**Background**

A rental firm hires out driverless transport to factories and warehouses. Its units change site several times a year, run on poor floors and are used by people who don't own them. It needs a pallet jacking robot that drives in under a pallet on the open arms of a chain conveyor, raises it, carries it off and sets it down on the next conveyor.

**Goals**

- Carry 1000 kg, up to 1 m tall, with its centre up to 100 mm off the pallet's.
- Serve 1200 x 1000 x 150 mm plastic pallets with three lengthwise runners, channels 284 mm wide and the deck's underside 125 mm above the runners' feet.
- Pass the conveyor's arms, which lie under the runners and are 140 mm wide and 90 mm deep. Their tops stand 680 to 880 mm above the floor.
- Cover the lift's whole range, loaded, in 12 s, and last 300 000 loaded cycles.
- Travel at 1.4 m/s loaded.
- Change direction in lanes 1400 mm wide without swinging the load.
- Work four hours on a charge, driving half the time.

**Constraints**

- 300 units a year, at a build cost under 20 000 euros.
- Own mass under 400 kg, for a van's tail lift.
- Conveyor legs leave 950 mm.
- Dusty indoor floors with sills of 4 mm and changes of slope of 5%.
- People walk nearby: ISO 3691-4 applies.
- A depot must change the battery without lifting gear, with the lift stuck at any height.
- The maker machines, welds, folds sheet and assembles. It buys from foundries, forges, moulders, formers, rubber and gear shops, platers, board makers and drive suppliers.

## Design

**Reaching between the conveyor's arms**

The pallet deck's underside stands 805 to 1005 mm above the floor. Entering 25 mm below it and lifting 25 mm clear takes 250 mm of travel. I take 300, with the seat going from 755 to 1055 mm.

A flat table would strike the middle arm. Two bearers 150 mm wide, on risers, enter the channels instead, with 72 mm free on the inner side and 62 on the outer. Their pads lie 268 mm above the table. With the pallet 25 mm clear, the table is 118 mm under the arms' tops, so a 90 mm arm keeps 28 mm.

**Keeping the wheels on a poor floor**

Loaded, the robot weighs about 1350 kg. A steered wheel needs room to swing the body. Two driven wheels on the middle axle turn it on the spot, in a circle of 1226 mm, and castors at both ends carry the rest.

On one rigid frame, a hollow under the middle axle would unload the drive wheels. So the chassis is hinged 70 mm behind the axle and folds 4.5 degrees each way. A 5% change of slope under the axle puts the rear castors 19 mm off line (0.05 x 382), 312 mm from the hinge: 3.5 degrees.

The lift must not lock that hinge. Its base rocks on two pins in the front frame and stands on two links from the rear one. I estimate 3.8 kN on the front castors, 4.9 on the drive wheels and 4.6 on the rear castors.

The fold doesn't even out left and right, so each drive bracket is a trailing arm. Its coil spring gives about 0.25 kN (12.8 N/mm x 20 mm), or 0.54 kN at the wheel through the lever of 190 to 90. A polyurethane buffer inside the coil takes the payload. The wheel can drop 6 mm.

A start at 0.5 m/s2 with 2% rolling drag needs 940 N, or 47 N m a wheel. A 3.2 N m servo through 20:1 gives 60 N m (3.2 x 20 x 0.94), and 1.57 m/s at 3000 rpm.

**A 300 mm stroke in a low body**

At the bottom of the stroke only 375 mm remain between chassis floor and platform. An upright screw needs its 300 mm stroke plus some 100 for nut and bearing, and four would have to run in step. Hydraulics would bring leaks to a hire fleet. Scissors with arms of 590 mm fold into the length we have and need one lying screw.

They are hardest to start at the lowest point, where the screw pulls 3.03 times the lifted weight (560/185). For 11.7 kN of load, platform and arms that is 35 kN. A 7.2 N m servo through 12:1 on a 10 mm lead gives 45.9 kN, which lifts 14.4 kN after 5% loss in the pivots. A sliding screw would lose more than half the torque and wear; a 40 mm ball screw doesn't.

The thrust goes through one of a pair of tapered roller bearings into a 30 mm wall, and by two diagonal ties to the cheeks and lugs at the low pivots. Without the ties the wall would see about 420 MPa at its bore.

A load 100 mm to one side twists the scissors. A 101.6 x 4 tube between the inner arms resists that; I estimate 1.2 kN m in the tube, at some 20 MPa.

**Turning under the load**

In a 1400 mm lane the pallet must keep its heading while the body turns. A toothed slewing ring carries the table. The load's inertia is about 203 kg m2, so reaching 45 degrees a second in one second takes 160 N m. The 400 W servo gives 300 (1.27 x 280 x 0.85), of which I allow 200 in use. Nothing electric turns with the table, so there is no slip ring.

**Frames and skins at 300 a year**

Welded steel frames of the same sections would weigh nearly three times as much as aluminium, and the tail lift sets the mass. Die casting tools for pieces this large wouldn't pay at 300 a year. Both frames are therefore sand cast in A356, with 10 mm floors, 1.5 degrees of draft and stock on the faces to be milled. Lone M4 bosses are kept slim so that they freeze with the floor.

The lift is mostly laser- and flame-cut S355. Its weldments are bored after welding, because welding moves them. Shim packs of 0 to 4 mm take up what is left. Pivot pins are turned from 42CrMo4 and run in bronze bushes.

The large plastic covers are vacuum formed. One skirt tool serves both ends, and the two end panels share another. Only the small wheel arches and wheel housings are injection moulded.

**People, dust and moving gaps**

A safety lidar looks 1.6 m ahead at full speed. Braking at 1 m/s2 takes 1.23 m (1.57²/2), which leaves 0.37 m, or 0.24 s, for reaction and the lidar's measuring error; the chain's response has still to be measured against that. Rubber edges and two stop buttons open the contactor. The rear edge is 30 mm deep because the lidar doesn't see backward.

A bellows closes in the scissors and the ring gear, a disc closes the table's well, and strips lie behind the gap between the shroud's halves.

**Power and cables**

A bought 51.2 V, 48 Ah pack lies low between the rear castors. Motors, reducers, screw, ring, drivers and sensors are bought too. The drivers stand on a faced pad of the front frame, which cools them. Power crosses the hinge on the right and signals on the left, with slack for the fold. The platform's cables hang in a U that follows the lift.

**Building and servicing it**

The frames are pinned together first, then take the drive units and electrics. The lift is built on the bench and pinned in whole. Battery, covers, bellows and table follow.

The covers carry no wire. With the rear cover, panel and bumper off, the 24 kg pack slides out level. Two plungers lock the raised lift before anyone works under the table.

**Check against the brief**

- **1000 kg:** the lift drive has 23% in hand at its worst point. The structure is to be proof loaded.
- **Load 1 m tall, 100 mm off centre:** to be tested. I estimate that the castors stay down to 1.6 m/s2 with the lift up; stops are ramped at 1.
- **Pallet, arms and levels:** met, with 28 mm over the table and 50 mm of seat travel beyond each end level.
- **Lift in 12 s:** met by calculation, about 10.5 s. The crossbar's 224 mm take 8.1 s at 27.8 mm/s, and the slow last 20 mm at the top add 2.0; the rest is for the ramps.
- **300 000 cycles:** the screw should last over 770 000, from (72/22)³ million turns at 45 a cycle; 22 kN is the mean pull of some 18 with a factor of 1.2 for shocks. The fatigue of the lift's welds isn't worked out yet and must be. Bushes and rollers are to be tested.
- **1.4 m/s:** met, 1.57.
- **1400 mm lanes:** met. The body needs 1226 mm, and the pallet reaches at most 630 mm from the turning axis when it lies across the lane.
- **Four hours:** to be tested. Half-time driving and controls take about 360 W from 2.46 kWh.
- **Own mass:** estimated at 300 to 350 kg; to be weighed.
- **950 mm between legs:** met, 820.
- **Floor:** the slope is met, with 3.5 of 4.5 degrees of fold; a loaded start on it needs 80 N m a wheel, within the drive's peak of 120, and a grip of 0.33 (1.6 kN on 4.9), to be tried on dust. Dust also gets in at the open deck gap, so the bare control board needs a coating or a case. Sills are to be tested; they must be crossed rolling, at 0.3 m/s, and a loaded robot shouldn't start against one. A protective stop can leave it there, though, and a start then takes some 110 N m a wheel before drag (0.48 x 4.6 kN x 0.1 m / 2) and a grip of 0.45. Larger castors, or a routine that backs off first, must be worked out.
- **ISO 3691-4:** missed until the five changes below are worked out and made; then to be tested.
- **Battery change:** the pack's way out is clear at any lift height. Taking the cover off under a lowered table is to be tried.
- **Cost:** not costed. Sand castings, cut and welded plate, and shared forming tools serve it.

Weak spots, and what must change:

- The motor's brake alone holds the load; there is no second brake or safety nut. Both must be added, the brake on the screw itself and good for at least 84 N m, 1.5 times the 56 that balance the load (35 kN x 10 mm / 2π), so that it also stops a falling one; room for them has still to be found.
- A carried pallet overhangs the rear bumper by 32 mm, so it touches first when backing. A second safety lidar must look behind the pallet and stop the robot in time; its field has to be worked out to pass the conveyor's legs, and its place to clear the charging socket and the battery's way out.
- The open gap between the decks, which runs on between the wheel arches, closes from 16 to about 2 mm at full fold. A soft rubber strip over decks and arches, fixed to one half and sliding on the other, must keep fingers out. Folded the other way, the gap opens to 29 mm, and at either end of the fold one deck's edge stands 6 to 7 mm above the other's. The strip's hardness, lap and fixing have to be worked out, so that it follows this step without peeling off and a finger can't push it in.
- The table comes down to 30 mm over the shroud, so its last 20 mm are run slowly. That doesn't save a hand: a safety edge along the shroud's rim must stop the lift, and its place beside the folded bellows, its depth and its stopping distance have to be worked out.
- The lidar scans about 220 mm above the floor, over the 200 mm cylinder that ISO 3691-4 lays down for a fallen person. It must sit lower and look out through a slot round the nose, whose height and width aren't settled.

The model that follows has none of these five changes yet, and I hold back its release until all of them are in.

design.py (build123d, millimetres) builds the pieces and their assembly, and ends with product, the parts list, where each made piece names the folder of its shop programs. Its other words: bodies: what moves as one, the first standing still; joins: how the copies of a body hold; joints: a tree, each at 0 in the pose drawn; stops: copies that meet at the end of a range; loops: pins that close a linkage; couples: gears, screws, belts and cables; rolls: how it runs on the floor; springs: their two ends; order: each copy with the way it comes from, and how far; show: about six seconds of the product at work; along: threaded on before the wire is fixed; slings: cloth or cord fast to two bodies; bends: pressed aside as the other moves; carries: the load of its use; yearly: how many are made in a year; spec: the ratings, loads, sizes and flows of such a product; drives: what moves each axis; tools: tool points with their payload; harnesses: wires and cables with their ends, holds and runs, cut to length. Part 1 of 5:

FILE: design.py
"""Pallet jacking robot: a hinged two-part chassis with differential drive, a scissor lift and a turntable."""

import math
from collections import defaultdict, namedtuple
from functools import cache

from build123d import *


X, Y, Z = (1, 0, 0), (0, 1, 0), (0, 0, 1)
LEFT, AHEAD, DOWN = (-1, 0, 0), (0, -1, 0), (0, 0, -1)
SIDES = (-1, 1)
CUT = Mode.SUBTRACT
PITCH = {3: 0.5, 4: 0.7, 5: 0.8, 6: 1.0, 8: 1.25, 10: 1.5, 12: 1.75}
CLEAR = {3: 3.4, 4: 4.5, 5: 5.5, 6: 6.6, 8: 9, 10: 11}

# A row of like holes. kind: plain, ream or tap; sink: the countersink's diameter.
Holes = namedtuple("Holes", "at d depth kind along blind sink pitch", defaults=("plain", DOWN, False, 0, 0))


def level(points, z):
    return [(x, y, z) for x, y in points]


def pairs(*points):
    """Points on the left and on the right."""
    return [(side * p[0], *p[1:]) for p in points for side in SIDES]


def polar(r, angle, centre=(0, 0)):
    return centre[0] + r * math.cos(math.radians(angle)), centre[1] + r * math.sin(math.radians(angle))


def circle_of(count, pcd, start=0, centre=(0, 0)):
    return [polar(pcd / 2, start + 360 * k / count, centre) for k in range(count)]


def corners(width, length, centre=(0, 0)):
    return [(centre[0] + a * width / 2, centre[1] + b * length / 2) for a in SIDES for b in SIDES]


# ---- Body. The nose points to -y. Outlines are given by their inset from the foot of the skirt.
HALF_W, NOSE, END_R, CORNER_R = 400, 568, 670, 110
END_CENTRE = END_R - NOSE
CORNER = (HALF_W - CORNER_R, END_CENTRE - math.sqrt((END_R - CORNER_R) ** 2 - (HALF_W - CORNER_R) ** 2))
SKIN = 3
RIM_TOP, SHOULDER, SKIRT_TOP, HIGH_DECK = 70, 166, 182, 230
DECK = SKIRT_TOP + SKIN
DECK_INSET, FLANGE_INSET, SKIRT_END, DECK_GAP = 20, 42, 124, 8
SKIRT_DRAFT, PLINTH, DECK_EDGE_R, SHOULDER_R, BROW_R = 3, 3, 6, 7, 5
BROW = (104, 72)  # half widths of the upright face round the window, at its foot and top
FASCIA_EDGE = [(76, 111, 12), (122, 141, 12), (308, 141, 4)]
PANEL_LAP = 10
SCOOP, SCOOP_BAND, SCOOP_END, SCOOP_FOOT = 1.2, 8, 348, 97  # the shallow recess round the panel, which fades into the corners
WINDOW, WINDOW_Z, WINDOW_R = (88, 42), 148, 6
WINDOW_BOND = 0.5  # the pane stands on its sill, and polyurethane glue fills the gap beside and over it
BUTTONS, BUTTON_D = [(-256, 118), (-214, 118), (-256, 88), (-214, 88)], 19
STOP_AT, STOP_D, STOP_WELL_D, STOP_FLOOR = (238, 105), 22, 44, -502.6
SERVICE_AT = (-250, 105)
PANEL_SCREW_X, PANEL_SCREW_Z = {-1: -168, 1: -200}, 81  # by the robot's end
ANGLE_T, ANGLE_FOOT, ANGLE_SCREW = 3, 26, 17  # the steel angles behind the panels
STOP_SCREWS = [(STOP_AT[0] + side * 21, STOP_FLOOR + SKIN + ANGLE_SCREW) for side in SIDES]
LIGHT_H, LIGHT_END, LIGHT_W = 20, 255, 13
LIGHT_TOP = RIM_TOP + LIGHT_H
LIGHT_SCREWS = [(380, -358), polar(90, -48, CORNER)]
LAMP_BAND, LAMP_END, LAMP_SPACER_H = (29, 44), 272, 8
LAMP_SCREWS = [(379, -272), polar(89, -18, CORNER), (290, -478)]
LIGHT_WAYS, LAMP_WAYS = (0, -48), (0, -18, -63)  # degrees: from each of these screws square to the rim
BUMPER_H, BUMPER_T = 24, 10
# The rear edge switches within 6 and gives 22 in all. Backing at 0.1 m/s, the loaded robot stops in 10 of the 16 that are left.
REAR_BUMPER_T, CARRIER_T, CARRIER_HALF = 30, 2, 336
BUMPER_SCREWS, BUMPER_SCREW_Z = (-27, -9, 9, 27), 37  # degrees round the tail, in the carrier's flange under the edge
RAMP = [(-108, DECK), (-40, HIGH_DECK)]
TAIL_RAMP = [(490, DECK), (412, HIGH_DECK)]
FRONT_PLINTH = [(322, -80), (322, -252), (108, -426)]
REAR_PLINTH = [(300, 16), (300, 290), (244, 450)]
ARCH_R, ARCH_OUT, ARCH_X, ARCH_NOTCH = 109, 134, 405, (363, 72, 208, 25)
SHUT_OFF = 3  # the lean of a moulding's open ends, where cavity and core shut on each other
LIDAR_Y, LIDAR_BASE, LIDAR_FOOT, LIDAR_TOP = -511, 60, 166, 235

# ---- Shroud
SHEET, SHEET_R, SHROUD_TOP, SHROUD_GAP = 1.5, 1.5, 445, 14
FRONT_SHROUD = [(274, -SHROUD_GAP), (274, -214), (60, -392)]
REAR_SHROUD = [(274, SHROUD_GAP), (274, 288), (220, 435)]
GAP_FLARE = [(SHROUD_GAP, 350), (18, SHROUD_TOP)]  # y, z: the halves' edges open toward the top, where the fold moves them most
COAMING_GAP = 28  # each way from the axle: the slot between the coamings never closes under 25
FRONT_MOUTH = [(218, -COAMING_GAP), (218, -185), (188, -241), (52, -298)]
REAR_MOUTH = [(218, COAMING_GAP), (218, 300), (196, 400)]
LAP, LAP_JOGGLE, LAP_FOOT, LAP_H = (-72, -48, -36, 64), 4, 214, 223  # the strips behind the gap between the halves: y of their ends and bends
PLEATS, PLEAT_DEPTH, CLOTH_T = 8, 22, 0.5  # of the bellows between coaming and platform
CLAMP_W, CLAMP_STAGGER = 10, 12  # the strips on the bellows' flanges; the top screws stand so far from those at the foot
CLAMP_SCREWS = {-1: [(0.15, 0.85), (), (0.15, 0.85), ()], 1: [(0.1, 0.5, 0.9), (0.7,), (0.25, 0.8)]}  # along each edge of the mouth, by the robot's end
CANOPY_POSTS, CANOPY_H = pairs((160, -170), (112, 200), (112, 360)), 35
FRONT_FOOT, REAR_FOOT = DECK + PLINTH - SKIN - SHEET, HIGH_DECK + PLINTH - SKIN - SHEET
TAB_W, TAB_MARGIN, LID_SCREW_IN, FOOT_W = 22, 16, 14, 36
SHEET_PILOT, SHEET_CLEAR = 2.8, 4  # for tapping screws of 3.5
FRONT_LID_SCREWS = [(0.2, 0.86), (0.2, 0.48, 0.74), (0.2, 0.8)]  # along side, flank and end wall
REAR_LID_SCREWS = [(0.25, 0.55, 0.85), (0.5,), (0.15, 0.5, 0.85)]
FRONT_POSTS = [(291, -174), (175, -346), (69, -407)]
REAR_POSTS = [(288, 92), (288, 205), (246, 405)]

# ---- Frames
FLOOR, FLOOR_TOP, RIM_W, CAST_DRAFT, STOCK = 30, 40, 10, 1.5, 3
BOSS_TOP, PAD_TOP, POD_TOP, TOWER_TOP, CLEVIS_TOP, WELL_TOP = 48, 82, 104, 156, 106, 88
FRONT_EDGE, REAR_EDGE, WHEEL_BAY = 120, 131, (336, 112)
CASTOR_AT, POD_BORE, POD_D, POD_SCREWS, CASTOR_SCREWS = (248, 360), 150, 170, 124, (96, 64)
CASTOR_WHEEL_D, CASTOR_WHEEL_W, CASTOR_LEG, CASTOR_TRAIL, CASTOR_PLATE_T = 80, 32, 16, 22, 10
PLATE_TOP = POD_TOP + CASTOR_PLATE_T
SHORT_POST, LONG_POST = FRONT_FOOT - PLATE_TOP, REAR_FOOT - PLATE_TOP
WELL_D, CAMERA_PCD = 100, 114
HINGE, BASE_PIN, LINK_FOOT = (70, 56), (-235, 130), (232, 80)  # y, z
# The links lean forward, so that their thrust passes far behind the hinge. With 1000 kg, front castors, drive wheels and rear castors carry 3.8, 4.9 and 4.6 kN.
# Starts are ramped at 0.5 m/s2 and stops at 1. With a load 1 m tall and 100 ahead of its place, the rear castors stay down to 2.1 m/s2, and to 1.6 with the lift up.
LINK, LINK_LEAN = 70, 30
LINK_HEAD = polar(LINK, 90 + LINK_LEAN, LINK_FOOT)
FOLD = 4.5  # the drive wheels follow a sill or hollow of 11, and a change of slope of 6%
PIN_D, PIN_FIT, PRESS_FIT, PLAY, WELD_PLAY = 25, 0.04, 0.035, 0.2, 0.5
BUSH_D, FLANGE_T, BAR, LUG_T = 32, 4, 20, 15
SHIM = 2  # a welded plate stands within 1 of its place: a pack of shims, made up to 0 to 4 at fitting, leaves PLAY at each bronze flange and circlip
DOWEL_SLOT = (10, 8)  # of two dowels, one stands in a reamed hole and the other in a slot that points at it
SIDE_GAP = 3  # between steel faces at a pivot; the bronze flanges take the side thrust
CHEEK_X = 201  # inner face of the lift's cheeks and of the hinge tongues
FORK_IN, FORK_OUT = CHEEK_X - BAR, CHEEK_X + 2 * BAR + FLANGE_T + 2 * WELD_PLAY
FORK_GRIP = FORK_OUT - FORK_IN
LINK_X = CHEEK_X + BAR + SHIM + PLAY + FLANGE_T  # the links' inner faces
LIMIT_AT, LIMIT_T, LIMIT_D, COLLAR_D = (276, 160), 20, 15, 32
LIMIT_GAPS = (8.3, 8.5)  # under and over the arm; they close at FOLD
LIMIT_SCREWS = [(LIMIT_AT[0] + side * 9, 102) for side in SIDES]
CUSHION_D, CUSHION_BORE, CUSHION_T = 48, COLLAR_D + 0.5, 18
LIMIT_FOOT = PAD_TOP - CUSHION_T

# ---- Wheels
WHEEL_D, WHEEL_W, TRACK, HUB_D, CAP_D = 200, 50, 760, 180, 172
AXLE_Z, WHEEL_X = WHEEL_D / 2, (TRACK - WHEEL_W) / 2
BRACKET_X, BRACKET_T, REDUCER_D, REDUCER_PCD, WHEEL_PCD = 296, 40, 104, 124, 62
HUB_WEB = (23, 36)
# Each drive bracket is a trailing arm, so that its wheel follows the floor on its own side. A coil spring on its heel carries the empty robot as drawn;
# the load goes through a buffer inside the spring, and the spring guide's collar is the steel stop behind that.
SWING_AT, SWING_EYE_R, BRACKET_R = (-90, 60), 22, 72  # y, z of its pin
SWING_BOSS = (226, BRACKET_X - PLAY - FLANGE_T)  # the faces of the frame's boss, on which the bronze flanges lie
HEEL, HEEL_END, HEEL_SLOT, HEEL_GAP = (76, 92), 120, (19, 16), 2  # its underside and top, its end, the slot for the guide, and the room beside it
SPRING_AT, SPRING_SEAT = (BRACKET_X + BRACKET_T / 2, 100), 62  # the guide stands on this seat of the frame, where the heel lands when the wheel hangs
SPRING_D, SPRING_WIRE, SPRING_COILS, SPRING_FREE, SPRING_FITTED = 40, 3.8, 3.5, 52, 32
BUMP_D, BUMP_WALL, BUMP_H, BUMP_GAP, BUMP_COLLAR = 28, 4.5, 16, 4, 20  # the buffer is stretched over the collar, and gives by the gap under it
HOUSING_R, HOUSING_T, HOUSING_DRAFT, HOUSING_LIP, HOUSING_CORNER_R = 110, 2.5, 1.5, 118, 4  # the wheels' inner housings
HOUSING_BACK, HOUSING_EDGE, HOUSING_FOOT = 7, 38, 44  # out from the drive bracket, and over the floor
HOUSING_SCREWS, REDUCER_FLANGE = pairs((84, sum(HEEL) / 2 - AXLE_Z)), 140

# ---- Lift
ARM, PIVOT_Y, SCREW_Z = 590, -200, 204
RISE, LIFT_DOWN, LIFT_UP = 270, 85, 215  # height between the arms' end pins, and the travel each way


def span(rise):
    return math.sqrt(ARM ** 2 - rise ** 2)


ARM_ANGLE = math.degrees(math.asin(RISE / ARM))
ROLLER_Y, LOW_Y, HIGH_Y = (PIVOT_Y + span(r) for r in (RISE, RISE - LIFT_DOWN, RISE + LIFT_UP))
TOP_Z = SCREW_Z + RISE
CROSSING = ((PIVOT_Y + ROLLER_Y) / 2, SCREW_Z + RISE / 2)
OUTER_X, INNER_X = CHEEK_X - SHIM - PLAY - FLANGE_T - BAR, 147  # the arms' inner faces
CROSSBAR, CROSSBAR_HALF, TRUNNION_IN, TRUNNION_SEAT = 70, INNER_X - FLANGE_T - PLAY - SHIM, 40, 24
BASE_LUG_X, UPPER_LUG_X, UPPER_CHEEK_X = OUTER_X - SIDE_GAP - LUG_T, INNER_X + BAR + SIDE_GAP, CROSSBAR_HALF - LUG_T
TUBE_AT, TUBE_D, TUBE_WALL = (210, -18), 101.6, 4  # on the inner arms, from the low roller: the tube that takes the roll of a load off centre
TIE_AT, TIE_D, TIE_SEAT = (ARM - 45, -50), 30, 20  # on the outer arms, from the low pivot: the bar that passes under the upper cheeks
ROLLER_D, ROLLER_W = 52, 25
LOW_ROLLER_X, TOP_ROLLER_X = INNER_X + BAR + SHIM + PLAY, OUTER_X - PLAY - ROLLER_W
KEEPER_OFF = ROLLER_D / 2 + 1  # from a roller's axis to its keeper
TRACK_TOP, CHEEK_TOP, CHEEK_FOOT = SCREW_Z - ROLLER_D / 2, SCREW_Z + KEEPER_OFF, 160
TRACK_W, TRACK_T, TRACK_L, FACING = 31, 14, 284, 1  # FACING is milled off the tracks and the upper plate after welding
TRACK_LAND = 3  # left unfaced beside the cheek; the track ends 30 short of the thrust wall, where the cutter runs out
REDUCER_Y, ADAPTER_T, MOTOR_WALL_T, THRUST_WALL_Y, THRUST_WALL_T, TAIL_Y = -65, 12, 15, 52, 30, 396
MOTOR_WALL_Y, TRACK_Y = REDUCER_Y + ADAPTER_T, THRUST_WALL_Y + THRUST_WALL_T
RIB_X, RIB_Y, RIB_T = 64, MOTOR_WALL_Y + MOTOR_WALL_T, 20
OVERRUN = 8  # so far under its lowest place, the lift's inner arms land on the rests
TOP_OVERRUN = 4  # so far past the top of the stroke, the crossbar meets its steel stops
TOP_SWITCH = (round(HIGH_Y) - 13, SCREW_Z)  # sees the trunnion's edge arrive
LOW_SWITCH = (PIVOT_Y + 30, 326)  # sees the platform's finger arrive, 2 under the lowest place
BUFFER_X, BUFFER_H, STOP_BLOCK_X = 120, 18, 80
KEEPER_YS, KEEPER_T = (142, 246, 350), 6
PLUNGER_D, PLUNGER_THREAD, PLUNGER_STROKE = 16, 24, 20
PLUNGER_AT = (round(HIGH_Y) + (ROLLER_D + PLUNGER_D) / 2 + 1, SCREW_Z)  # for service, a pin goes in behind each low roller of the raised lift
LEAD, LIFT_RATIO, WHEEL_RATIO, TURN_RATIO = 10, 12, 20, 40
CARTRIDGE_Y, CARTRIDGE_D, CARTRIDGE_OUT, CARTRIDGE_PCD, BEARING = 38, 86, 124, 104, (30, 72, 20.75)
SCREW_D, NUT_D, NUT_FLANGE = 40, 63, (93, 70, 14)  # DIN 69051 form B, 40 x 10
NUT_SCREWS = [polar(39, half + a) for half in (0, 180) for a in (-45, -15, 15, 45)]
GUIDE_X, LOOP_FIXED, LOOP_MOVING = 110, (-200, 330), (-80, 425)

# ---- Turntable
TABLE_TOP, TABLE_T, TABLE_HALF_W, TABLE_NOSE, TABLE_WELL = 572, 12, 330, 520, 230
TABLE_END_R, TABLE_CORNER_R = 680, 130
UPPER_Z, UPPER_T, UPPER_TAIL = TOP_Z + ROLLER_D / 2, 14, 376
RING_Z = UPPER_Z + UPPER_T
RING_H = TABLE_TOP - TABLE_T - RING_Z
MODULE, RING_TEETH, PINION_TEETH, BACKLASH = 3, 140, 20, 0.1
PINION_Y, PINION_Z, PINION_W = -MODULE * (RING_TEETH + PINION_TEETH) / 2, RING_Z + 3, 30
RING_SCREWS, RING_DOWELS = circle_of(8, 310, 22.5), circle_of(2, 310, 90)
RING_BORE, WELL_COVER_T, WELL_COVER_PLAY, WELL_COVER_NOTCH = 284, 2, 0.5, 26  # the cover lies in the ring's bore, with a notch round the zero switch's nut
TABLE_SCREWS = circle_of(4, 392, -92) + circle_of(4, 392, -66)
TABLE_DOWELS = circle_of(2, 392, -79)
RISER, RISER_WALL, RISER_X, RISER_Y, RISER_H, RISER_SCREWS = 150, 3, 217, 326, 143, 90
BEARER_T, BEARER_H, BEARER_NOSE, PAD_T = 3, 121, 110, 4
BEARER_Z, BEARER_HALF = TABLE_TOP + RISER_H, RISER_Y + RISER / 2
PALLET, PALLET_DECK, PALLET_Y = (1000, 1200, 150), 25, 30
PALLET_PLUGS = [(0, 0), (0, -395), (0, 395), *corners(804, 770), *corners(542, 316)]

# ---- Electrics
BATTERY, BATTERY_Y, BATTERY_RAIL = (310, 350, 108), 142, ((100, 116), (150, 485))
BATTERY_GUIDES, RETAINER_SCREWS, BATTERY_SCREWS = pairs((171, 240)), pairs((70, 516)), pairs((70, 96))
TONGUE_T = 4
GUIDE_TOP = BOSS_TOP + TONGUE_T + 0.5
BATTERY_WAY = (BATTERY[0] / 2 + 9, BOSS_TOP - 2)  # half width and sill of the gap in the rim through which the pack slides out
DRIVERS, DRIVER_Y, DRIVER_BASE, DRIVER_EARS = (-120, -40, 40, 120), -300, (72, 124), corners(56, 112)
BREAKER_AT, CONTACTOR_AT, FUSES_AT, CONVERTER_AT, SPEAKER_AT = (332, 208), (280, -226), (344, -184), (-346, -188), (-340, 202)
BREAKER_EARS, CONTACTOR_EARS, FUSES_EARS = [(12, -33), (12, 33)], [(0, -28), (0, 28)], [(-30, -38), (30, 38)]
BREAKER, BREAKER_BOSS, CONVERTER_BASE = (48, 52, 40), 78, (56, 110)  # the breaker stands on two posts, with its sealed top through the rear deck
SAFETY_AT, SAFETY_EARS = (-112, -455), [(-40, 27), (40, -27)]
CONVERTER_EARS, SPEAKER_EARS = [(-20, -49), (20, 49)], corners(56, 56)
BOARD, BOARD_AT, BOARD_SCREWS, SPACER_H = (150, 100), (312, -337), (140, 90), 12
BRACKET_SCREWS, SENSOR_WEB_Y, STRIP_T = pairs((30, -442)), -466, 4
TRUNK_Y, SADDLE_H, SADDLE_FOOT, BUMPER_LEAD = -192, 10, 3, (175, -544, 58)
FRONT_GATE, REAR_GATE = (0, -95, BOSS_TOP), (0, 300, BOSS_TOP)  # bosses under the sprues
RIB_SADDLES, TRUNK_SADDLES, WHEEL_SADDLES = pairs((212, -157, 72)), [(x, TRUNK_Y, BOSS_TOP) for x in (-70, 10, 90)], pairs((85, -160, 74))
NOSE_SADDLES, TAIL_TAPES = level([(-110, -504), (0, -500), (120, -490)], BOSS_TOP), level([(-160, 498), (0, 498), (160, 498)], FLOOR_TOP)
BAY_SADDLES, CAMERA_SADDLES = pairs((268, -121, 126)), [(0, -170, 72), (40, -388, 90)]
HINGE_SADDLES, BRAKE_SADDLE, SAFETY_SADDLE = pairs((320, 145, 126)), (-40, -388, 90), (-212, -350, PLATE_TOP)
PLATE_SADDLES, WEB_SADDLES = [(180, 380), (220, 422), (255, 305)], [(34, SENSOR_WEB_Y - STRIP_T, 128), (0, SENSOR_WEB_Y, 108)]
CHEEK_SADDLE_AT, BRACKET_SADDLE_R = [(y, 221) for y in (50, -100)], 62
KEYS = {"POWER": ["WAKE", "WAKE_BACK", "+24V", "GND"], "START": ["START", "GND"], "BRAKE": ["+24V", "BRAKE"], "RESET": ["+24V", "RESET"]}  # in the order of BUTTONS
LAMP_NETS = {-1: ["+24V", "GREEN_L", "RED"], 1: ["+24V", "GREEN_R", "RED"]}
BUS_NETS, LINK_NETS = ["+24V_DRV", "GND", "CANH", "CANL", "STO_A", "STO_B"], ["+24V_PC", "GND", "CANH", "CANL"]
SAFETY_NETS = ["+24V", "GND", "STO_A", "STO_B", "TEST_A", "TEST_B", "RESET", "BRAKE", "RUN", "STOP_A", "STOP_B", "MIRROR", "COIL"]
FIELD_NETS = ["OSSD_A", "GND", "OSSD_B", "FIELD_1", "FIELD_1N", "FIELD_2", "FIELD_2N"]  # the lidar's outputs, and two opposed pairs that choose its field
SPEED_NETS = {side: [f"{wheel}_{track}" for track in ("A+", "A-", "B+", "B-")] for side, wheel in zip(SIDES, ("LEFT", "RIGHT"))}
# The control board's connectors: what each serves, its place and turn on the board, and its nets by pin.
PORTS = {"J1": ("24 V in", (66, 34), 90, ["VIN", "GND"]),
         "J2": ("rear", (68, 0), 90, ["LOOP_A", "STOP_A", "LOOP_B", "STOP_B", *LAMP_NETS[-1], *LAMP_NETS[1], "+24V", "GND", "VOICE", "CANH", "CANL", "GND",
                                      "WAKE", "WAKE_BACK", "RESCUE", "GND"]),
         "J3": ("front", (-68, -27), 90, ["TEST_A", "LOOP_A", "TEST_B", "LOOP_B", *LAMP_NETS[1]]),
         "J4": ("drivers", (-21, -44), 0, BUS_NETS), "J5": ("computer", (-50, -44), 0, LINK_NETS),
         "J6": ("contactor", (68, -34), 90, ["COIL", "GND", "+24V", "MIRROR"]), "J7": ("lamp", (-68, 28), 90, LAMP_NETS[-1]),
         "J8": ("keys", (-68, 2), 90, [net for nets in KEYS.values() for net in nets]), "J9": ("safety", (18, -44), 0, SAFETY_NETS)}


# ---------------------------------------------------------------- Features

def block(x, y, z, mode=Mode.ADD, r=0):
    """A box between two values of each coordinate, with its upright edges rounded."""
    with BuildSketch(Plane.XY.offset(min(z)), mode=Mode.PRIVATE) as base:
        with Locations((sum(x) / 2, sum(y) / 2)):
            size = abs(x[1] - x[0]), abs(y[1] - y[0])
            RectangleRounded(*size, r) if r else Rectangle(*size)
    return extrude(base.sketch, abs(z[1] - z[0]), mode=mode)


def slab(width, length, z, mode=Mode.ADD, r=0):
    return block((-width / 2, width / 2), (-length / 2, length / 2), z, mode, r)


def rod(d, z, at=((0, 0),), mode=Mode.ADD, plane=Plane.XY):
    with BuildSketch(plane.offset(min(z)), mode=Mode.PRIVATE) as base:
        with Locations(*at):
            Circle(d / 2)
    return extrude(base.sketch, abs(z[1] - z[0]), mode=mode)


def dowel_slot(mouth, depth):
    """Sinks a slot under a plane, along its x."""
    with BuildSketch(mouth, mode=Mode.PRIVATE) as slot:
        SlotOverall(*DOWEL_SLOT)
    return extrude(slot.sketch, -depth, mode=CUT)


def hexagon(across, z, mode=Mode.ADD):
    with BuildSketch(Plane.XY.offset(z[0]), mode=Mode.PRIVATE) as base:
        RegularPolygon(across / 2, 6, major_radius=False)
    return extrude(base.sketch, z[1] - z[0], mode=mode)


def profile(points):
    """A flat face through corners (u, v) or (u, v, radius)."""
    turn = sum(a[0] * b[1] - a[1] * b[0] for a, b in zip(points, [*points[1:], points[0]]))
    with BuildSketch(mode=Mode.PRIVATE) as outline:
        Polygon(*[p[:2] for p in (points if turn > 0 else points[::-1])], align=None)
        for u, v, radius in (p for p in points if len(p) > 2):
            fillet(outline.vertices().sort_by_distance((u, v, 0))[0], radius)
    return outline.face()


def prism(points, reach, plane=Plane.XY, mode=Mode.ADD):
    return extrude(plane.offset(min(reach)) * profile(points), abs(reach[1] - reach[0]), plane.z_dir, mode=mode)


def turned(points, mode=Mode.ADD):
    """A body of revolution about z through (diameter, z)."""
    return revolve(Plane.XZ * profile([(d / 2, z) for d, z in points]), Axis.Z, mode=mode)


def symmetric(half):
    return [*half, *[(-p[0], *p[1:]) for p in reversed(half)]]


def drill(rows):
    """Cuts rows of holes. A blind thread has three pitches of core hole beyond it."""
    cutters = []
    for row in rows:
        side = [(row.sink, 0), (row.d, (row.sink - row.d) / 2)] if row.sink else [(row.d, 0)]
        side.append((row.d, row.depth))
        if row.kind == "tap" and row.blind:
            side += [(row.d - PITCH[row.d], row.depth), (row.d - PITCH[row.d], row.depth + 3 * PITCH[row.d])]
        cutter = turned([(0, 0), *side, (0, side[-1][1])], Mode.PRIVATE)
        cutters += [Plane(p, z_dir=row.along).location * cutter for p in row.at]
    if cutters:
        add(cutters, mode=CUT)


def shifted(line, by):
    """An open line of corners, moved square to itself toward its left."""
    ways = [(Vector(*b[:2]) - Vector(*a[:2])).normalized() for a, b in zip(line, line[1:])]
    normals = [Vector(-w.Y, w.X) for w in (ways[0], *ways, ways[-1])]
    moves = [(a + b) * (by / (1 + a.dot(b))) for a, b in zip(normals, normals[1:])]
    return [(p[0] + m.X, p[1] + m.Y) for p, m in zip(line, moves)]


def folded(line, t, r):
    """The section of a bent sheet that lies to the left of a line of corners, with inside radius r."""
    other = shifted(line, t)
    lefts = [(b[0] - a[0]) * (c[1] - b[1]) > (b[1] - a[1]) * (c[0] - b[0]) for a, b, c in zip(line, line[1:], line[2:])]
    near = [(*p, r + t if left else r) for p, left in zip(line[1:-1], lefts)]
    far = [(*p, r if left else r + t) for p, left in zip(other[1:-1], lefts)]
    return [line[0], *near, line[-1], other[-1], *reversed(far), other[0]]


def gear(teeth):
    """An involute spur wheel of 20 degrees, with a tooth on +x."""
    pitch = MODULE * teeth / 2
    base, root, tip = pitch * math.cos(math.radians(20)), pitch - 1.25 * MODULE, pitch + MODULE

    def half(r):
        roll, at_pitch = math.acos(base / max(r, base)), math.radians(20)
        return math.degrees((math.pi * MODULE / 2 - BACKLASH) / (2 * pitch) + math.tan(at_pitch) - at_pitch - math.tan(roll) + roll)

    foot = max(root, base)
    radii = [foot + (tip - foot) * f for f in ((0, 0.5, 1) if root > base else (0, 0.1, 0.35, 0.65, 1))]
    step = 360 / teeth
    with BuildLine(mode=Mode.PRIVATE) as tooth:
        for side in SIDES:
            flank = [polar(r, side * half(r)) for r in radii]
            ThreePointArc(*flank) if root > base else Spline(*flank)
            if root < base:
                Line(polar(root, side * half(root)), flank[0])
        RadiusArc(polar(tip, half(tip)), polar(tip, -half(tip)), tip)
        RadiusArc(polar(root, step - half(root)), polar(root, half(root)), root)
    return Face(Wire([edge.rotate(Axis.Z, k * step) for k in range(teeth) for edge in tooth.edges()]))


# ---------------------------------------------------------------- Covers

def plan(inset=0, half_w=HALF_W, nose=NOSE, end_r=END_R, corner_r=CORNER_R):
    """The body from above: straight sides, arched ends and round corners."""
    with BuildSketch(mode=Mode.PRIVATE) as outline:
        Rectangle(2 * (half_w - inset), 3 * nose)
        for end in SIDES:
            with Locations((0, end * (nose - end_r))):
                Circle(end_r - inset, mode=Mode.INTERSECT)
        fillet(outline.vertices(), corner_r - inset)
    return outline.face()


def hull(rows, mode=Mode.ADD):
    """The body's outline lofted through (height, inset)."""
    return loft([Pos(0, 0, z) * plan(inset) for z, inset in rows], ruled=True, mode=mode)


def lean(z):
    """The inset of the skirt's wall at a height."""
    return (z - RIM_TOP) * math.tan(math.radians(SKIRT_DRAFT))


def on_panel(x, z):
    """The plane that touches the end panel's outer face."""
    r = END_R - lean(z) - SKIN
    y = -math.sqrt(r * r - x * x)
    return Plane((x, END_CENTRE + y, z), x_dir=(-y, x, 0), z_dir=(x, y, r * math.tan(math.radians(SKIRT_DRAFT))))


@cache
def skirt_form(t, foot):
    """The skirt as a solid, t inside its outer face, from a height up."""
    top, ledge = SKIRT_TOP - t, DECK_INSET + t * math.tan(math.pi / 8)
    knee = top - (ledge - t - lean(top)) / (1 - math.tan(math.radians(SKIRT_DRAFT)))
    with BuildPart() as brow:
        hull([(z, lean(z) + t) for z in (WINDOW_Z, DECK)])
        flank = shifted([(2 * BROW[0] - BROW[1], 2 * SHOULDER - SKIRT_TOP), (BROW[1], SKIRT_TOP), (0, SKIRT_TOP)], t)
        prism(symmetric([flank[0], (*flank[1], 20 - t)]), (NOSE - 50, NOSE + 10), Plane.XZ, Mode.INTERSECT)
        fillet([e for e in brow.faces().sort_by(Axis.Y)[0].edges() if e.center().Z > SHOULDER - 8], BROW_R - t)
    with BuildPart() as form:
        hull([(foot, lean(foot) + t), (knee, lean(knee) + t), (top, ledge)])
        fillet([e for e in form.edges() if e.center().Z > foot + 1 and e.bounding_box().size.Z < 0.1], SHOULDER_R - t)
        add(brow.part)
        # A rubbing strake runs along the foot of each side and fades toward the corner.
        rows = [(foot, lean(foot) - 3), (100 - t / 3, lean(100) - 3), (112 - t / 3, lean(112) + 1)]
        loft([Pos(0, 0, z) * profile(symmetric([(HALF_W - i - t, 0), (HALF_W - i - t, -270), (HALF_W - i - t - 5, -370)])) for z, i in rows], ruled=True)
    return form.part


SKIRT_OPENING = symmetric([*FASCIA_EDGE, (FASCIA_EDGE[-1][0], 0)])
SCOOP_OUTLINE = symmetric([*[(*p, 12) for p in shifted([(0, FASCIA_EDGE[0][1]), *FASCIA_EDGE], SCOOP_BAND)[1:3]],
                           (SCOOP_END + 6, FASCIA_EDGE[2][1] + SCOOP_BAND), (SCOOP_END + 6, SCOOP_FOOT)])
LIDAR_HOLE = LIDAR_BASE + 2


def scoop_floor(z):
    """The recess's floor from above: an arc inside the skirt's end, and a straight run-out at each side."""
    def inside(x, depth):
        return x, END_CENTRE - math.sqrt((END_R - lean(z) - depth) ** 2 - x * x)

    start, end = FASCIA_EDGE[2][0] - 2, SCOOP_END + 12
    with BuildLine(mode=Mode.PRIVATE) as floor:
        ThreePointArc(*[inside(x, SCOOP) for x in (-start, 0, start)])
        Polyline(*symmetric([inside(start, SCOOP), inside(end, -0.6), (end, 0)]))
    return Face(floor.wire())


@cache
def make_skirt():
    with BuildPart() as scoop:
        prism(SCOOP_OUTLINE, (450, NOSE + 10), Plane.XZ)
        loft([Pos(0, 0, z) * scoop_floor(z) for z in (RIM_TOP, SHOULDER)], ruled=True, mode=CUT)
    with BuildPart() as skirt:
        add(skirt_form(0, RIM_TOP))
        add(skirt_form(SKIN, RIM_TOP - 10), mode=CUT)
        split(bisect_by=Plane.XZ.offset(SKIRT_END))
        extrude(Pos(0, 0, SHOULDER) * plan(FLANGE_INSET), 30, Z, mode=CUT)
        block((-40, 40), (LIDAR_Y - LIDAR_HOLE / 2 - 2, LIDAR_Y), (SHOULDER, DECK), CUT, 6)
        block((-420, 420), (-NOSE - 10, -LIGHT_END), (0, LIGHT_TOP), CUT)
        prism(SKIRT_OPENING, (450, NOSE + 10), Plane.XZ, CUT)
        add(scoop.part, mode=CUT)
        with BuildSketch(Plane.XZ.offset(NOSE - 20)):
            with Locations((0, WINDOW_Z)):
                RectangleRounded(*WINDOW, WINDOW_R)
        extrude(amount=30, mode=CUT)
    return skirt.part


def plinth(outline, top, foot, t, slope):
    """A raised pad with sloping edges, t inside its outer face."""
    ring = symmetric(outline if outline[0][1] < outline[1][1] else outline[::-1])
    sections = []
    for z in (foot - t, top - t):
        out = (top - z) * slope - t * math.hypot(1, slope)
        points = shifted([ring[-1], *ring, ring[0]], -out)[1:-1]
        sections.append(Pos(0, 0, z) * profile([(*p, out + (40 if abs(q[1]) > 100 else 8)) for p, q in zip(points, ring)]))
    with BuildPart(mode=Mode.PRIVATE) as pad:
        loft(sections, ruled=True)
        if t < SKIN:
            fillet(pad.edges().group_by(Axis.Z)[-1], SKIN - t)
    add(pad.part)


@cache
def deck_form(front, t):
    """A deck as a solid, t inside its outer face: a low plate, the hump over the wheels and the shroud's plinth."""
    (y0, z0), (y1, z1) = RAMP if front else TAIL_RAMP
    way, low = math.copysign(1, y1 - y0), SKIRT_TOP - 20
    ramp = shifted([(y0 - (y1 - y0), 2 * z0 - z1), (y1, z1), (way * 40, z1)], -way * t)
    with BuildPart() as hump:
        hull([(z, DECK_INSET + t + lean(z) - lean(SKIRT_TOP)) for z in (low, HIGH_DECK + 5)])
        prism([ramp[0], (*ramp[1], 50 - t), ramp[2], (ramp[2][0], ramp[0][1])], (-HALF_W, HALF_W), Plane.YZ, Mode.INTERSECT)
        upward = [e for f in hump.faces() if f.normal_at().Z > 0.5 for e in f.edges()]
        flanks = [e for f in hump.faces() if 0.01 < f.normal_at().Z < 0.2 for e in f.edges()]
        fillet([e for e in upward if e in flanks], DECK_EDGE_R - t)
    with BuildPart() as form:
        extrude(Pos(0, 0, low) * plan(0), DECK - t - low, Z)
        add(hump.part)
        if front:
            plinth(FRONT_PLINTH, DECK + PLINTH, DECK - 2, t, 1.5)
        else:
            plinth(REAR_PLINTH, HIGH_DECK + PLINTH, DECK - 2, t, 0.6)
    return form.part


@cache
def deck_outline(front):
    """A deck's trim line, with a tongue over the window and a mouth for the shroud."""
    shroud = shifted(symmetric(FRONT_SHROUD), 2) if front else shifted(symmetric(REAR_SHROUD), -2)
    end = -1 if front else 1
    with BuildSketch() as tongue:
        add(profile(symmetric([(BROW[0] + 16, end * (NOSE - 46)), (BROW[1] - 20, end * (NOSE - 4))])))
        add(plan(11), mode=Mode.INTERSECT)
    with BuildSketch() as outline:
        add(plan(DECK_INSET - 0.5))
        add(tongue.sketch)
        fillet([v for v in outline.vertices() if end * v.Y > 500 and BROW[1] < abs(v.X) < 150], 12)
        add(profile(symmetric([(HALF_W, end * DECK_GAP), (HALF_W, -end * NOSE)])), mode=CUT)
        add(profile([(shroud[0][0], 0), *[(*p, 6) for p in shroud[1:-1]], (shroud[-1][0], 0)]), mode=CUT)
        if front:
            with Locations((0, LIDAR_Y)):
                RectangleRounded(LIDAR_HOLE, LIDAR_HOLE, 7, mode=CUT)
        else:
            with Locations(BREAKER_AT):
                RectangleRounded(BREAKER[0] + 2, BREAKER[1] + 2, 7, mode=CUT)
    return outline.face()


FRONT_DECK_HOLES = [Holes(level(pairs(*FRONT_POSTS), DECK + PLINTH), 6, SKIN)]
REAR_DECK_HOLES = [Holes(level(pairs(*REAR_POSTS), HIGH_DECK + PLINTH), 6, SKIN)]


def deck(front, holes):
    with BuildPart() as cover:
        add(deck_form(front, 0))
        extrude(Pos(0, 0, SKIRT_TOP) * deck_outline(front), 80, Z, mode=Mode.INTERSECT)
        add(deck_form(front, SKIN), mode=CUT)
        x, y, z, r = ARCH_NOTCH
        for side in SIDES:
            block((side * x, side * (x + 3 * r)), (-y, y), (SHOULDER, z), CUT, r)
        drill(holes)
    return cover.part


@cache
def make_front_deck():
    return deck(True, FRONT_DECK_HOLES)


@cache
def make_rear_deck():
    return deck(False, REAR_DECK_HOLES)


@cache
def panel_form(t):
    """The end panel as a solid, t inside its outer face, with the well that guards the stop button."""
    flare, r = math.tan(math.radians(15)), STOP_WELL_D / 2 + 0.77 * t
    with BuildPart() as well:
        with BuildSketch(Plane.XZ):
            add(profile([(0, -t), (r, -t, 2 + t), (r + (50 + t) * flare, 50), (0, 50)]))
        revolve(axis=Axis.Z)
    with BuildPart() as form:
        hull([(z, lean(z) + SKIN + t) for z in (RIM_TOP - 20, SHOULDER + 5)])
        before = form.edges()
        add(Plane((STOP_AT[0], STOP_FLOOR, STOP_AT[1]), x_dir=X, z_dir=AHEAD) * well.part, mode=CUT)
        fillet([e for e in form.edges().filter_by(GeomType.BSPLINE) if e not in before], 4 - t)
    return form.part


PANEL_OUTLINE = symmetric([(FASCIA_EDGE[0][0] - 4, FASCIA_EDGE[0][1] + PANEL_LAP, 8), (FASCIA_EDGE[1][0] - 4, FASCIA_EDGE[1][1] + PANEL_LAP),
                           (FASCIA_EDGE[2][0], FASCIA_EDGE[2][1] + PANEL_LAP), (FASCIA_EDGE[2][0], RIM_TOP + 0.5)])


def panel_holes(end, spots):
    seats = [*[(on_panel(*spot), BUTTON_D + PLAY) for spot in spots], (on_panel(PANEL_SCREW_X[end], PANEL_SCREW_Z), CLEAR[5])]
    return [Holes([tuple(p.origin + p.z_dir)], d, 6, along=tuple(-p.z_dir)) for p, d in seats]


def panel(end, spots):
    with BuildPart() as sheet:
        add(panel_form(0))
        prism(PANEL_OUTLINE, (450, NOSE + 10), Plane.XZ, Mode.INTERSECT)
        add(panel_form(SKIN), mode=CUT)
        rod(STOP_D + 0.4, (480, 520), [STOP_AT], CUT, Plane.XZ)  # IEC 60947-5-1 panel hole
        drill(panel_holes(end, spots))
    return sheet.part


@cache
def make_fascia():
    return panel(-1, BUTTONS)


@cache
def make_rear_panel():
    return panel(1, [SERVICE_AT])


@cache
def make_stop_bracket():
    """Takes a blow on the stop button into the frame; the switch's nut clamps the panel to it."""
    with BuildPart() as bracket:
        y = STOP_FLOOR + SKIN
        prism(folded([(y, STOP_AT[1] + 21), (y, RIM_TOP), (y + ANGLE_FOOT, RIM_TOP)], ANGLE_T, ANGLE_T), (STOP_AT[0] - 28, STOP_AT[0] + 28), Plane.YZ)
        rod(STOP_D + 0.4, (-y, -y - ANGLE_T), [STOP_AT], CUT, Plane.XZ)  # IEC 60947-5-1 panel hole
        rod(CLEAR[5], (RIM_TOP, RIM_TOP + ANGLE_T), STOP_SCREWS, CUT)
    return bracket.part


def panel_foot(end):
    """The place on the rim behind a panel's screw, drawn at the nose, with y inward."""
    angle = math.degrees(math.asin(PANEL_SCREW_X[end] / (END_R - lean(PANEL_SCREW_Z) - SKIN)))
    return Pos(0, END_CENTRE, RIM_TOP) * Rot(0, 0, angle) * Pos(0, 2 * SKIN + 0.15 - END_R)


PANEL_INWARD = (0, *polar(1, -SKIRT_DRAFT))
PANEL_BRACKET_HOLES = [Holes([(0, *polar(PANEL_SCREW_Z - RIM_TOP - 0.15, 90 - SKIRT_DRAFT))], 5, ANGLE_T, "tap", PANEL_INWARD)]


@cache
def make_panel_bracket():
    with BuildPart() as bracket:
        prism(folded([polar(62, 90 - SKIRT_DRAFT), (0, 0), (ANGLE_FOOT, 0)], ANGLE_T, ANGLE_T), (-14, 14), Plane.YZ)
        rod(CLEAR[5], (0, ANGLE_T), [(0, ANGLE_SCREW)], CUT)
        drill(PANEL_BRACKET_HOLES)
    return bracket.part


@cache
def make_sensor_window():
    with BuildPart() as pane:
        slab(*[side - 2 * WINDOW_BOND for side in WINDOW], (0, SKIN), r=WINDOW_R - WINDOW_BOND)
    return pane.part


@cache
def make_lidar_bezel():
    with BuildPart() as bezel:
        with BuildSketch():
            RectangleRounded(74, 74, 11)
        extrude(amount=10, taper=20)
        slab(LIDAR_BASE + 0.8, LIDAR_BASE + 0.8, (0, 10), CUT, 7)
    return bezel.part


ARCH_BACK = HALF_W - DECK_INSET - SKIN
ARCH_SECTION = [(ARCH_BACK, ARCH_R - 0.5), (ARCH_X, ARCH_R), (ARCH_X, ARCH_R + 6), (ARCH_BACK + 9, ARCH_OUT - 4.2), (ARCH_BACK, ARCH_OUT - 4)]


def arch_ring(t, mode=Mode.ADD):
    """The arch's moulding round the axle, t inside its outer face."""
    with BuildSketch(mode=Mode.PRIVATE) as section:
        add(profile(shifted(ARCH_SECTION, t)))
    return revolve(Pos(-t / 10, 0) * section.sketch, Axis.X, mode=mode)

def arch_relief():
    """The room that the deck's flank takes behind the arch."""
    x, z, flare = HALF_W - DECK_INSET + 0.6, SKIRT_TOP - AXLE_Z, 9 * math.tan(math.radians(SHUT_OFF))
    return prism([(x, z), (x, z + 3.4), (x - 0.6, z + 4), (x - 2.6, ARCH_OUT + 1), (x - 9, ARCH_OUT + 1 + flare), (x - 9, z - flare)], (-50, 200), Plane.XZ, Mode.PRIVATE)


@cache
def arch_form():
    """Half of a wheel arch as a solid: the ring, the web beside it, and a rib that closes the skirt's end."""
    foot, top, out = RIM_TOP - AXLE_Z + 0.5, SKIRT_TOP - AXLE_Z, ARCH_X + 2
    shut, butt = ((out - ARCH_BACK) * math.tan(math.radians(angle)) for angle in (SHUT_OFF, 0.6))
    with BuildPart() as form:
        arch_ring(0)
        block((ARCH_BACK, ARCH_BACK + 4), (-SKIRT_END, 0), (foot, top))
        rib = [(ARCH_BACK, foot), (HALF_W + 2, foot), (HALF_W + 1, 0), (HALF_W - lean(112), 12), (HALF_W - lean(SHOULDER), SHOULDER - AXLE_Z), (ARCH_BACK + 3, top), (ARCH_BACK, top)]
        add(prism(rib, (SKIRT_END - 4, SKIRT_END), Plane.XZ, Mode.PRIVATE)
            & prism([(ARCH_BACK, -SKIRT_END), (ARCH_X, -SKIRT_END), (ARCH_X, 3 - SKIRT_END), (ARCH_BACK, 3.4 - SKIRT_END)], (foot, top), mode=Mode.PRIVATE))
        revolve(profile([(ARCH_BACK, 0), (ARCH_X, 0), *ARCH_SECTION[1::-1]]), Axis.X, mode=CUT)
        prism([(ARCH_BACK, -SKIRT_END), (out, butt - SKIRT_END), (out, -DECK_GAP - shut), (ARCH_BACK, -DECK_GAP)], (-ARCH_OUT, ARCH_OUT), mode=Mode.INTERSECT)
        prism([(ARCH_BACK, foot), (out, foot + shut), (out, ARCH_OUT), (ARCH_BACK, ARCH_OUT)], (0, ARCH_OUT), Plane.XZ, Mode.INTERSECT)
        add(arch_relief(), mode=CUT)
    return form.part


@cache
def make_right_arch():
    """Front right, and rear left when turned round."""
    with BuildPart() as hollow:
        arch_ring(SKIN)
        prism([(ARCH_BACK - 1, SKIN - SKIRT_END), (ARCH_X, SKIN + 0.4 - SKIRT_END), (ARCH_X, 0), (ARCH_BACK - 1, 0)], (-ARCH_OUT, ARCH_OUT), mode=Mode.INTERSECT)
    with BuildPart() as arch:
        add(arch_form())
        add(hollow.part, mode=CUT)
    return arch.part


@cache
def make_left_arch():
    with BuildPart() as arch:
        add(mirror(make_right_arch(), Plane.YZ, mode=Mode.PRIVATE))
    return arch.part


LIGHT_HOLES = [Holes(level(LIGHT_SCREWS, LIGHT_H), CLEAR[4], LIGHT_H)]


@cache
def make_light_guide():
    with BuildPart() as guide:
        with BuildSketch():
            add(plan(-3))
            add(plan(LIGHT_W - 3), mode=CUT)
            with Locations((FASCIA_EDGE[2][0] + 0.5, -LIGHT_END - 0.5)):
                Rectangle(200, 400, align=(Align.MIN, Align.MAX), mode=Mode.INTERSECT)
            for at, angle in zip(LIGHT_SCREWS, LIGHT_WAYS):
                SlotCenterPoint(polar(4, angle, at), at, 14)
        extrude(amount=LIGHT_H)
        drill(LIGHT_HOLES)
    return guide.part


def rim(out, mode=Mode.ADD, z=(FLOOR, RIM_TOP + 1)):
    """A frame's drafted rim as a solid, so far outside its face."""
    return hull([(height, (height - FLOOR) * math.tan(math.radians(CAST_DRAFT)) - out) for height in z], mode)


def safety_edge(depth):
    """A rubber edge round one end: so deep across the end, and BUMPER_T along the sides."""
    foot, more = RIM_TOP - BUMPER_H, depth - BUMPER_T
    rows = [(foot, 6), (foot + 2, 2), (foot + 7, 0), (RIM_TOP - 8, 0), (RIM_TOP - 3, 2), (RIM_TOP - 0.5, 6)]
    with BuildPart(mode=Mode.PRIVATE) as strip:
        loft([Pos(0, 0, z) * plan(inset - BUMPER_T, HALF_W, NOSE + more, END_R + more, CORNER_R + more) for z, inset in rows], ruled=True)
        rim(0, CUT)
        split(bisect_by=Plane.XZ.offset(REAR_EDGE + 2))
    return strip.part


@cache
def make_bumper():
    return safety_edge(BUMPER_T)


def bumper_seats(end, out):
    """The planes of the rear bumper's screws, so far outside the rim at one end."""
    r = END_R + out - (BUMPER_SCREW_Z - FLOOR) * math.tan(math.radians(CAST_DRAFT))
    return [Plane((*polar(r, end * 90 + angle, (0, -end * END_CENTRE)), BUMPER_SCREW_Z), z_dir=(*polar(1, end * 90 + angle), 0)) for angle in BUMPER_SCREWS]


@cache
def make_rear_bumper():
    """A deeper edge on a steel carrier, which is unscrewed to let the battery out. The screws pass under the rubber."""
    with BuildPart() as strip:
        rim(CARRIER_T, z=(FLOOR + 1, RIM_TOP - BUMPER_H + 1))
        block((-CARRIER_HALF, CARRIER_HALF), (-2 * NOSE, 0), (FLOOR, RIM_TOP), Mode.INTERSECT)
        rim(0, CUT)
        drill([Holes([tuple(seat.origin)], CLEAR[5], CARRIER_T + 2, along=tuple(-seat.z_dir)) for seat in bumper_seats(-1, CARRIER_T + 1)])
        add(safety_edge(REAR_BUMPER_T))
    return strip.part


# ---------------------------------------------------------------- Shroud

def shroud_walls(half):
    """Each wall of a shroud half, anticlockwise from above: its start, direction, inward normal and length."""
    line = symmetric(half) if half[0][1] > 0 else symmetric(half)[::-1]
    ways = [Vector(*b) - Vector(*a) for a, b in zip(line, line[1:])]
    return line, [(Vector(*a), w.normalized(), Vector(-w.Y, w.X).normalized(), w.length) for a, w in zip(line, ways)]


def lid_screws(half, shares):
    walls = shroud_walls(half)[1]
    rows = [*shares, *[[1 - f for f in row] for row in shares[1::-1]]]
    return [tuple(a + way * (f * length) + inward * LID_SCREW_IN)[:2] for (a, way, inward, length), row in zip(walls, rows) for f in row]


def shroud(half, foot, shares, posts):
    """Five walls in one strip, with tabs turned in for the lid and feet turned out under the deck."""
    line, walls = shroud_walls(half)
    top, bend = SHROUD_TOP - SHEET, SHEET + SHEET_R
    with BuildPart() as sheet:
        prism(folded(line, SHEET, SHEET_R), (foot + bend + 1, top - bend - 1))
        for a, way, inward, length in walls:
            across = Plane(a, x_dir=inward, z_dir=way)
            prism(folded([(TAB_W, top), (0, top), (0, top - 10)], SHEET, SHEET_R), (TAB_MARGIN, length - TAB_MARGIN), across)
        for post in pairs(*posts):
            a, way, inward, length = max(walls, key=lambda w: (w[0] - Vector(*post)).dot(w[2]))
            along, out = (Vector(*post) - a).dot(way), (a - Vector(*post)).dot(inward)
            if FOOT_W / 2 < along < length - FOOT_W / 2:
                leg = folded([(-out - 10, foot), (SHEET, foot), (SHEET, foot + 10)], SHEET, SHEET_R)
                prism(leg, (along - FOOT_W / 2, along + FOOT_W / 2), Plane(a, x_dir=inward, z_dir=way))
                rod(6.4, (foot, foot + SHEET), [post], CUT)
        prism(symmetric(GAP_FLARE), (-HALF_W, HALF_W), Plane.YZ, CUT)
        rod(SHEET_PILOT, (top - SHEET, top), lid_screws(half, shares), CUT)
    return sheet.part


@cache
def make_front_shroud():
    return shroud(FRONT_SHROUD, FRONT_FOOT, FRONT_LID_SCREWS, FRONT_POSTS)


@cache
def make_rear_shroud():
    return shroud(REAR_SHROUD, REAR_FOOT, REAR_LID_SCREWS, REAR_POSTS)


@cache
def make_lap_strip():
    """Keeps fingers out of the gap between the shroud's halves over the whole fold; its shelf closes the slot between the coamings."""
    (front, knee, heel, back), bend = LAP, SHEET + SHEET_R
    shelf = [(FRONT_MOUTH[0][0] - FRONT_SHROUD[0][0], LAP_H), (-LAP_JOGGLE, LAP_H), (-LAP_JOGGLE, LAP_H - 10)]
    with BuildPart() as strip:
        prism(folded([(0, front), (0, knee), (-LAP_JOGGLE, heel), (-LAP_JOGGLE, back)], SHEET, SHEET_R), (0, LAP_H - bend - 1))
        prism(folded(shelf[::-1], SHEET, SHEET_R), (-back, -heel - 6), Plane.XZ)
    return strip.part


@cache
def make_left_lap_strip():
    with BuildPart() as strip:
        add(mirror(make_lap_strip(), Plane.YZ, mode=Mode.PRIVATE))
    return strip.part


def clamp_line(end, out):
    """A quarter of the mouth, so far outside its edge: from the slot at the fold to the middle of one end."""
    mouth = FRONT_MOUTH if end < 0 else REAR_MOUTH
    return shifted([*mouth, (1, mouth[-1][1])], -end * out)


def clamp_screws(end, back=0):
    line = [Vector(*p) for p in clamp_line(end, CLAMP_W / 2)]
    return [tuple(a + (b - a) * share - (b - a).normalized() * back)[:2] for a, b, shares in zip(line, line[1:], CLAMP_SCREWS[end]) for share in shares]


FOOT_SCREWS, CANOPY_SCREWS = (pairs(*clamp_screws(-1, back), *clamp_screws(1, back)) for back in (0, CLAMP_STAGGER))


def clamp_strip(end):
    """Clamps a quarter of a bellows flange. At the foot the screws pass through it, and at the top they bite in it."""
    holes = [Holes(level(clamp_screws(end, back), SHEET), d, SHEET) for back, d in ((0, SHEET_CLEAR), (CLAMP_STAGGER, SHEET_PILOT))]
    return plate([(*p, 2) for p in clamp_line(end, 0) + clamp_line(end, CLAMP_W)[::-1]], SHEET, holes)


@cache
def make_front_clamp_strip():
    return clamp_strip(-1)


@cache
def make_rear_clamp_strip():
    return clamp_strip(1)


def lid(end, half, mouth, shares):
    with BuildPart() as sheet:
        inner = symmetric([mouth[0], *[(*p, 6) for p in mouth[1:]]])
        prism([*symmetric([(half[0][0], end * COAMING_GAP), *[(*p, 3) for p in half[1:]]]), *reversed(inner)], (0, SHEET))
        rod(SHEET_CLEAR, (0, SHEET), lid_screws(half, shares), CUT)
        rod(SHEET_PILOT, (0, SHEET), pairs(*clamp_screws(end)), CUT)
    return sheet.part


@cache
def make_front_coaming():
    return lid(-1, FRONT_SHROUD, FRONT_MOUTH, FRONT_LID_SCREWS)


@cache
def make_rear_coaming():
    return lid(1, REAR_SHROUD, REAR_MOUTH, REAR_LID_SCREWS)


def round_mouth(out):
    """The outline so far outside the mouth of both coamings."""
    ring = symmetric([*FRONT_MOUTH[:0:-1], *REAR_MOUTH[1:]])
    return shifted([ring[-1], *ring, ring[0]], -out)[1:-1]


@cache
def bellows():
    """One closed sleeve round the scissors and the ring gear: 8 long when shut, 308 when drawn out."""
    height, neck = RING_Z + CANOPY_H - SHROUD_TOP, CLOTH_T + SHEET
    folds = [(0, 0), *[(neck + (height - 2 * neck) * k / (2 * PLEATS), PLEAT_DEPTH * (k % 2)) for k in range(2 * PLEATS + 1)], (height, 0)]
    flange = profile(round_mouth(CLAMP_W + 2)) - profile(round_mouth(0))
    with BuildPart() as sleeve:
        for out, mode in ((CLAMP_W + 2.5, Mode.ADD), (CLAMP_W + 0.5, CUT)):
            loft([Pos(0, 0, z) * profile(round_mouth(out + depth)) for z, depth in folds], ruled=True, mode=mode)
        for z, holes in ((0, FOOT_SCREWS), (height - CLOTH_T, CANOPY_SCREWS)):
            extrude(Pos(0, 0, z) * flange, CLOTH_T, Z)
            rod(SHEET_CLEAR, (z, z + CLOTH_T), holes, CUT)
    return sleeve.part


def bellows_panel(keep):
    """The sleeve is sewn from two panels, with a seam down the middle of each gusset."""
    with BuildPart() as half:
        add(bellows())
        split(bisect_by=Plane.XZ, keep=keep)
    return half.part


@cache
def make_front_bellows():
    return bellows_panel(Keep.TOP)


@cache
def make_rear_bellows():
    return bellows_panel(Keep.BOTTOM)


@cache
def make_canopy():
    """Covers the platform under the table, and carries the bellows."""
    ways = [Holes(level(at, SHEET), d, SHEET) for at, d in (([(0, 0)], 416), ([(0, PINION_Y)], 36), (CANOPY_POSTS, CLEAR[5]), (CANOPY_SCREWS, SHEET_CLEAR))]
    return plate([(*p, 10) for p in round_mouth(PLEAT_DEPTH + 3)], SHEET, ways)


# ---------------------------------------------------------------- Table, bearers and pallet

RISERS = corners(2 * RISER_X, 2 * RISER_Y)
TABLE_HOLES = [Holes(level(TABLE_SCREWS, TABLE_T), CLEAR[8], TABLE_T, sink=18),
               Holes(level(TABLE_DOWELS[:1], TABLE_T), 8, TABLE_T, "ream"),
               Holes(level([p for at in RISERS for p in corners(RISER_SCREWS, RISER_SCREWS, at)], 0), CLEAR[8], TABLE_T, along=Z, sink=18)]
TABLE_SLOT = Plane((*TABLE_DOWELS[1], TABLE_T), x_dir=(*TABLE_DOWELS[1], 0), z_dir=Z)


@cache
def make_table():
    with BuildPart() as plate:
        with BuildSketch():
            add(plan(0, TABLE_HALF_W, TABLE_NOSE, TABLE_END_R, TABLE_CORNER_R))
            Circle(TABLE_WELL / 2, mode=CUT)
            with GridLocations(618, 716, 2, 2):
                SlotOverall(30, 16, rotation=90, mode=CUT)  # for lifting hooks
        extrude(amount=TABLE_T)
        drill(TABLE_HOLES)
        dowel_slot(TABLE_SLOT, TABLE_T)
    return plate.part


RISER_R, RISER_FOOT_T = 6, 8


@cache
def make_riser():
    with BuildPart() as tube:
        slab(RISER, RISER, (RISER_FOOT_T, RISER_H), r=RISER_R)
        slab(RISER - 2 * RISER_WALL, RISER - 2 * RISER_WALL, (RISER_FOOT_T, RISER_H), CUT, RISER_R - RISER_WALL)
    return tube.part


RISER_FOOT_HOLES = [Holes(level(corners(RISER_SCREWS, RISER_SCREWS), RISER_FOOT_T), 8, RISER_FOOT_T, "tap")]


@cache
def make_riser_foot():
    with BuildPart() as plate:  # welded under the tube's end and dressed flush
        slab(RISER, RISER, (0, RISER_FOOT_T), r=RISER_R)
        prism([(*p, 20) for p in circle_of(4, 144)], (0, RISER_FOOT_T), mode=CUT)
        drill(RISER_FOOT_HOLES)
    return plate.part


@cache
def make_bearer():
    with BuildPart() as channel:
        reach = BEARER_HALF + BEARER_NOSE
        prism(folded([(RISER / 2, 0), (RISER / 2, BEARER_H), (-RISER / 2, BEARER_H), (-RISER / 2, 0)], BEARER_T, BEARER_T), (-reach, reach), Plane.XZ)
        for end in SIDES:
            prism([(end * BEARER_HALF, 0), (end * reach, 0), (end * reach, BEARER_NOSE)], (-RISER, RISER), Plane.YZ, CUT)
    return channel.part


@cache
def make_bearer_nose():
    with BuildPart() as plate:
        slab(RISER - 2 * BEARER_T - WELD_PLAY, 150, (0, BEARER_T), r=1)
    return plate.part


GRIP_PAD = symmetric([(65, -500, 10), (65, 500, 10)])


@cache
def make_grip_pad():
    with BuildPart() as pad:
        prism(GRIP_PAD, (0, PAD_T))
    return pad.part
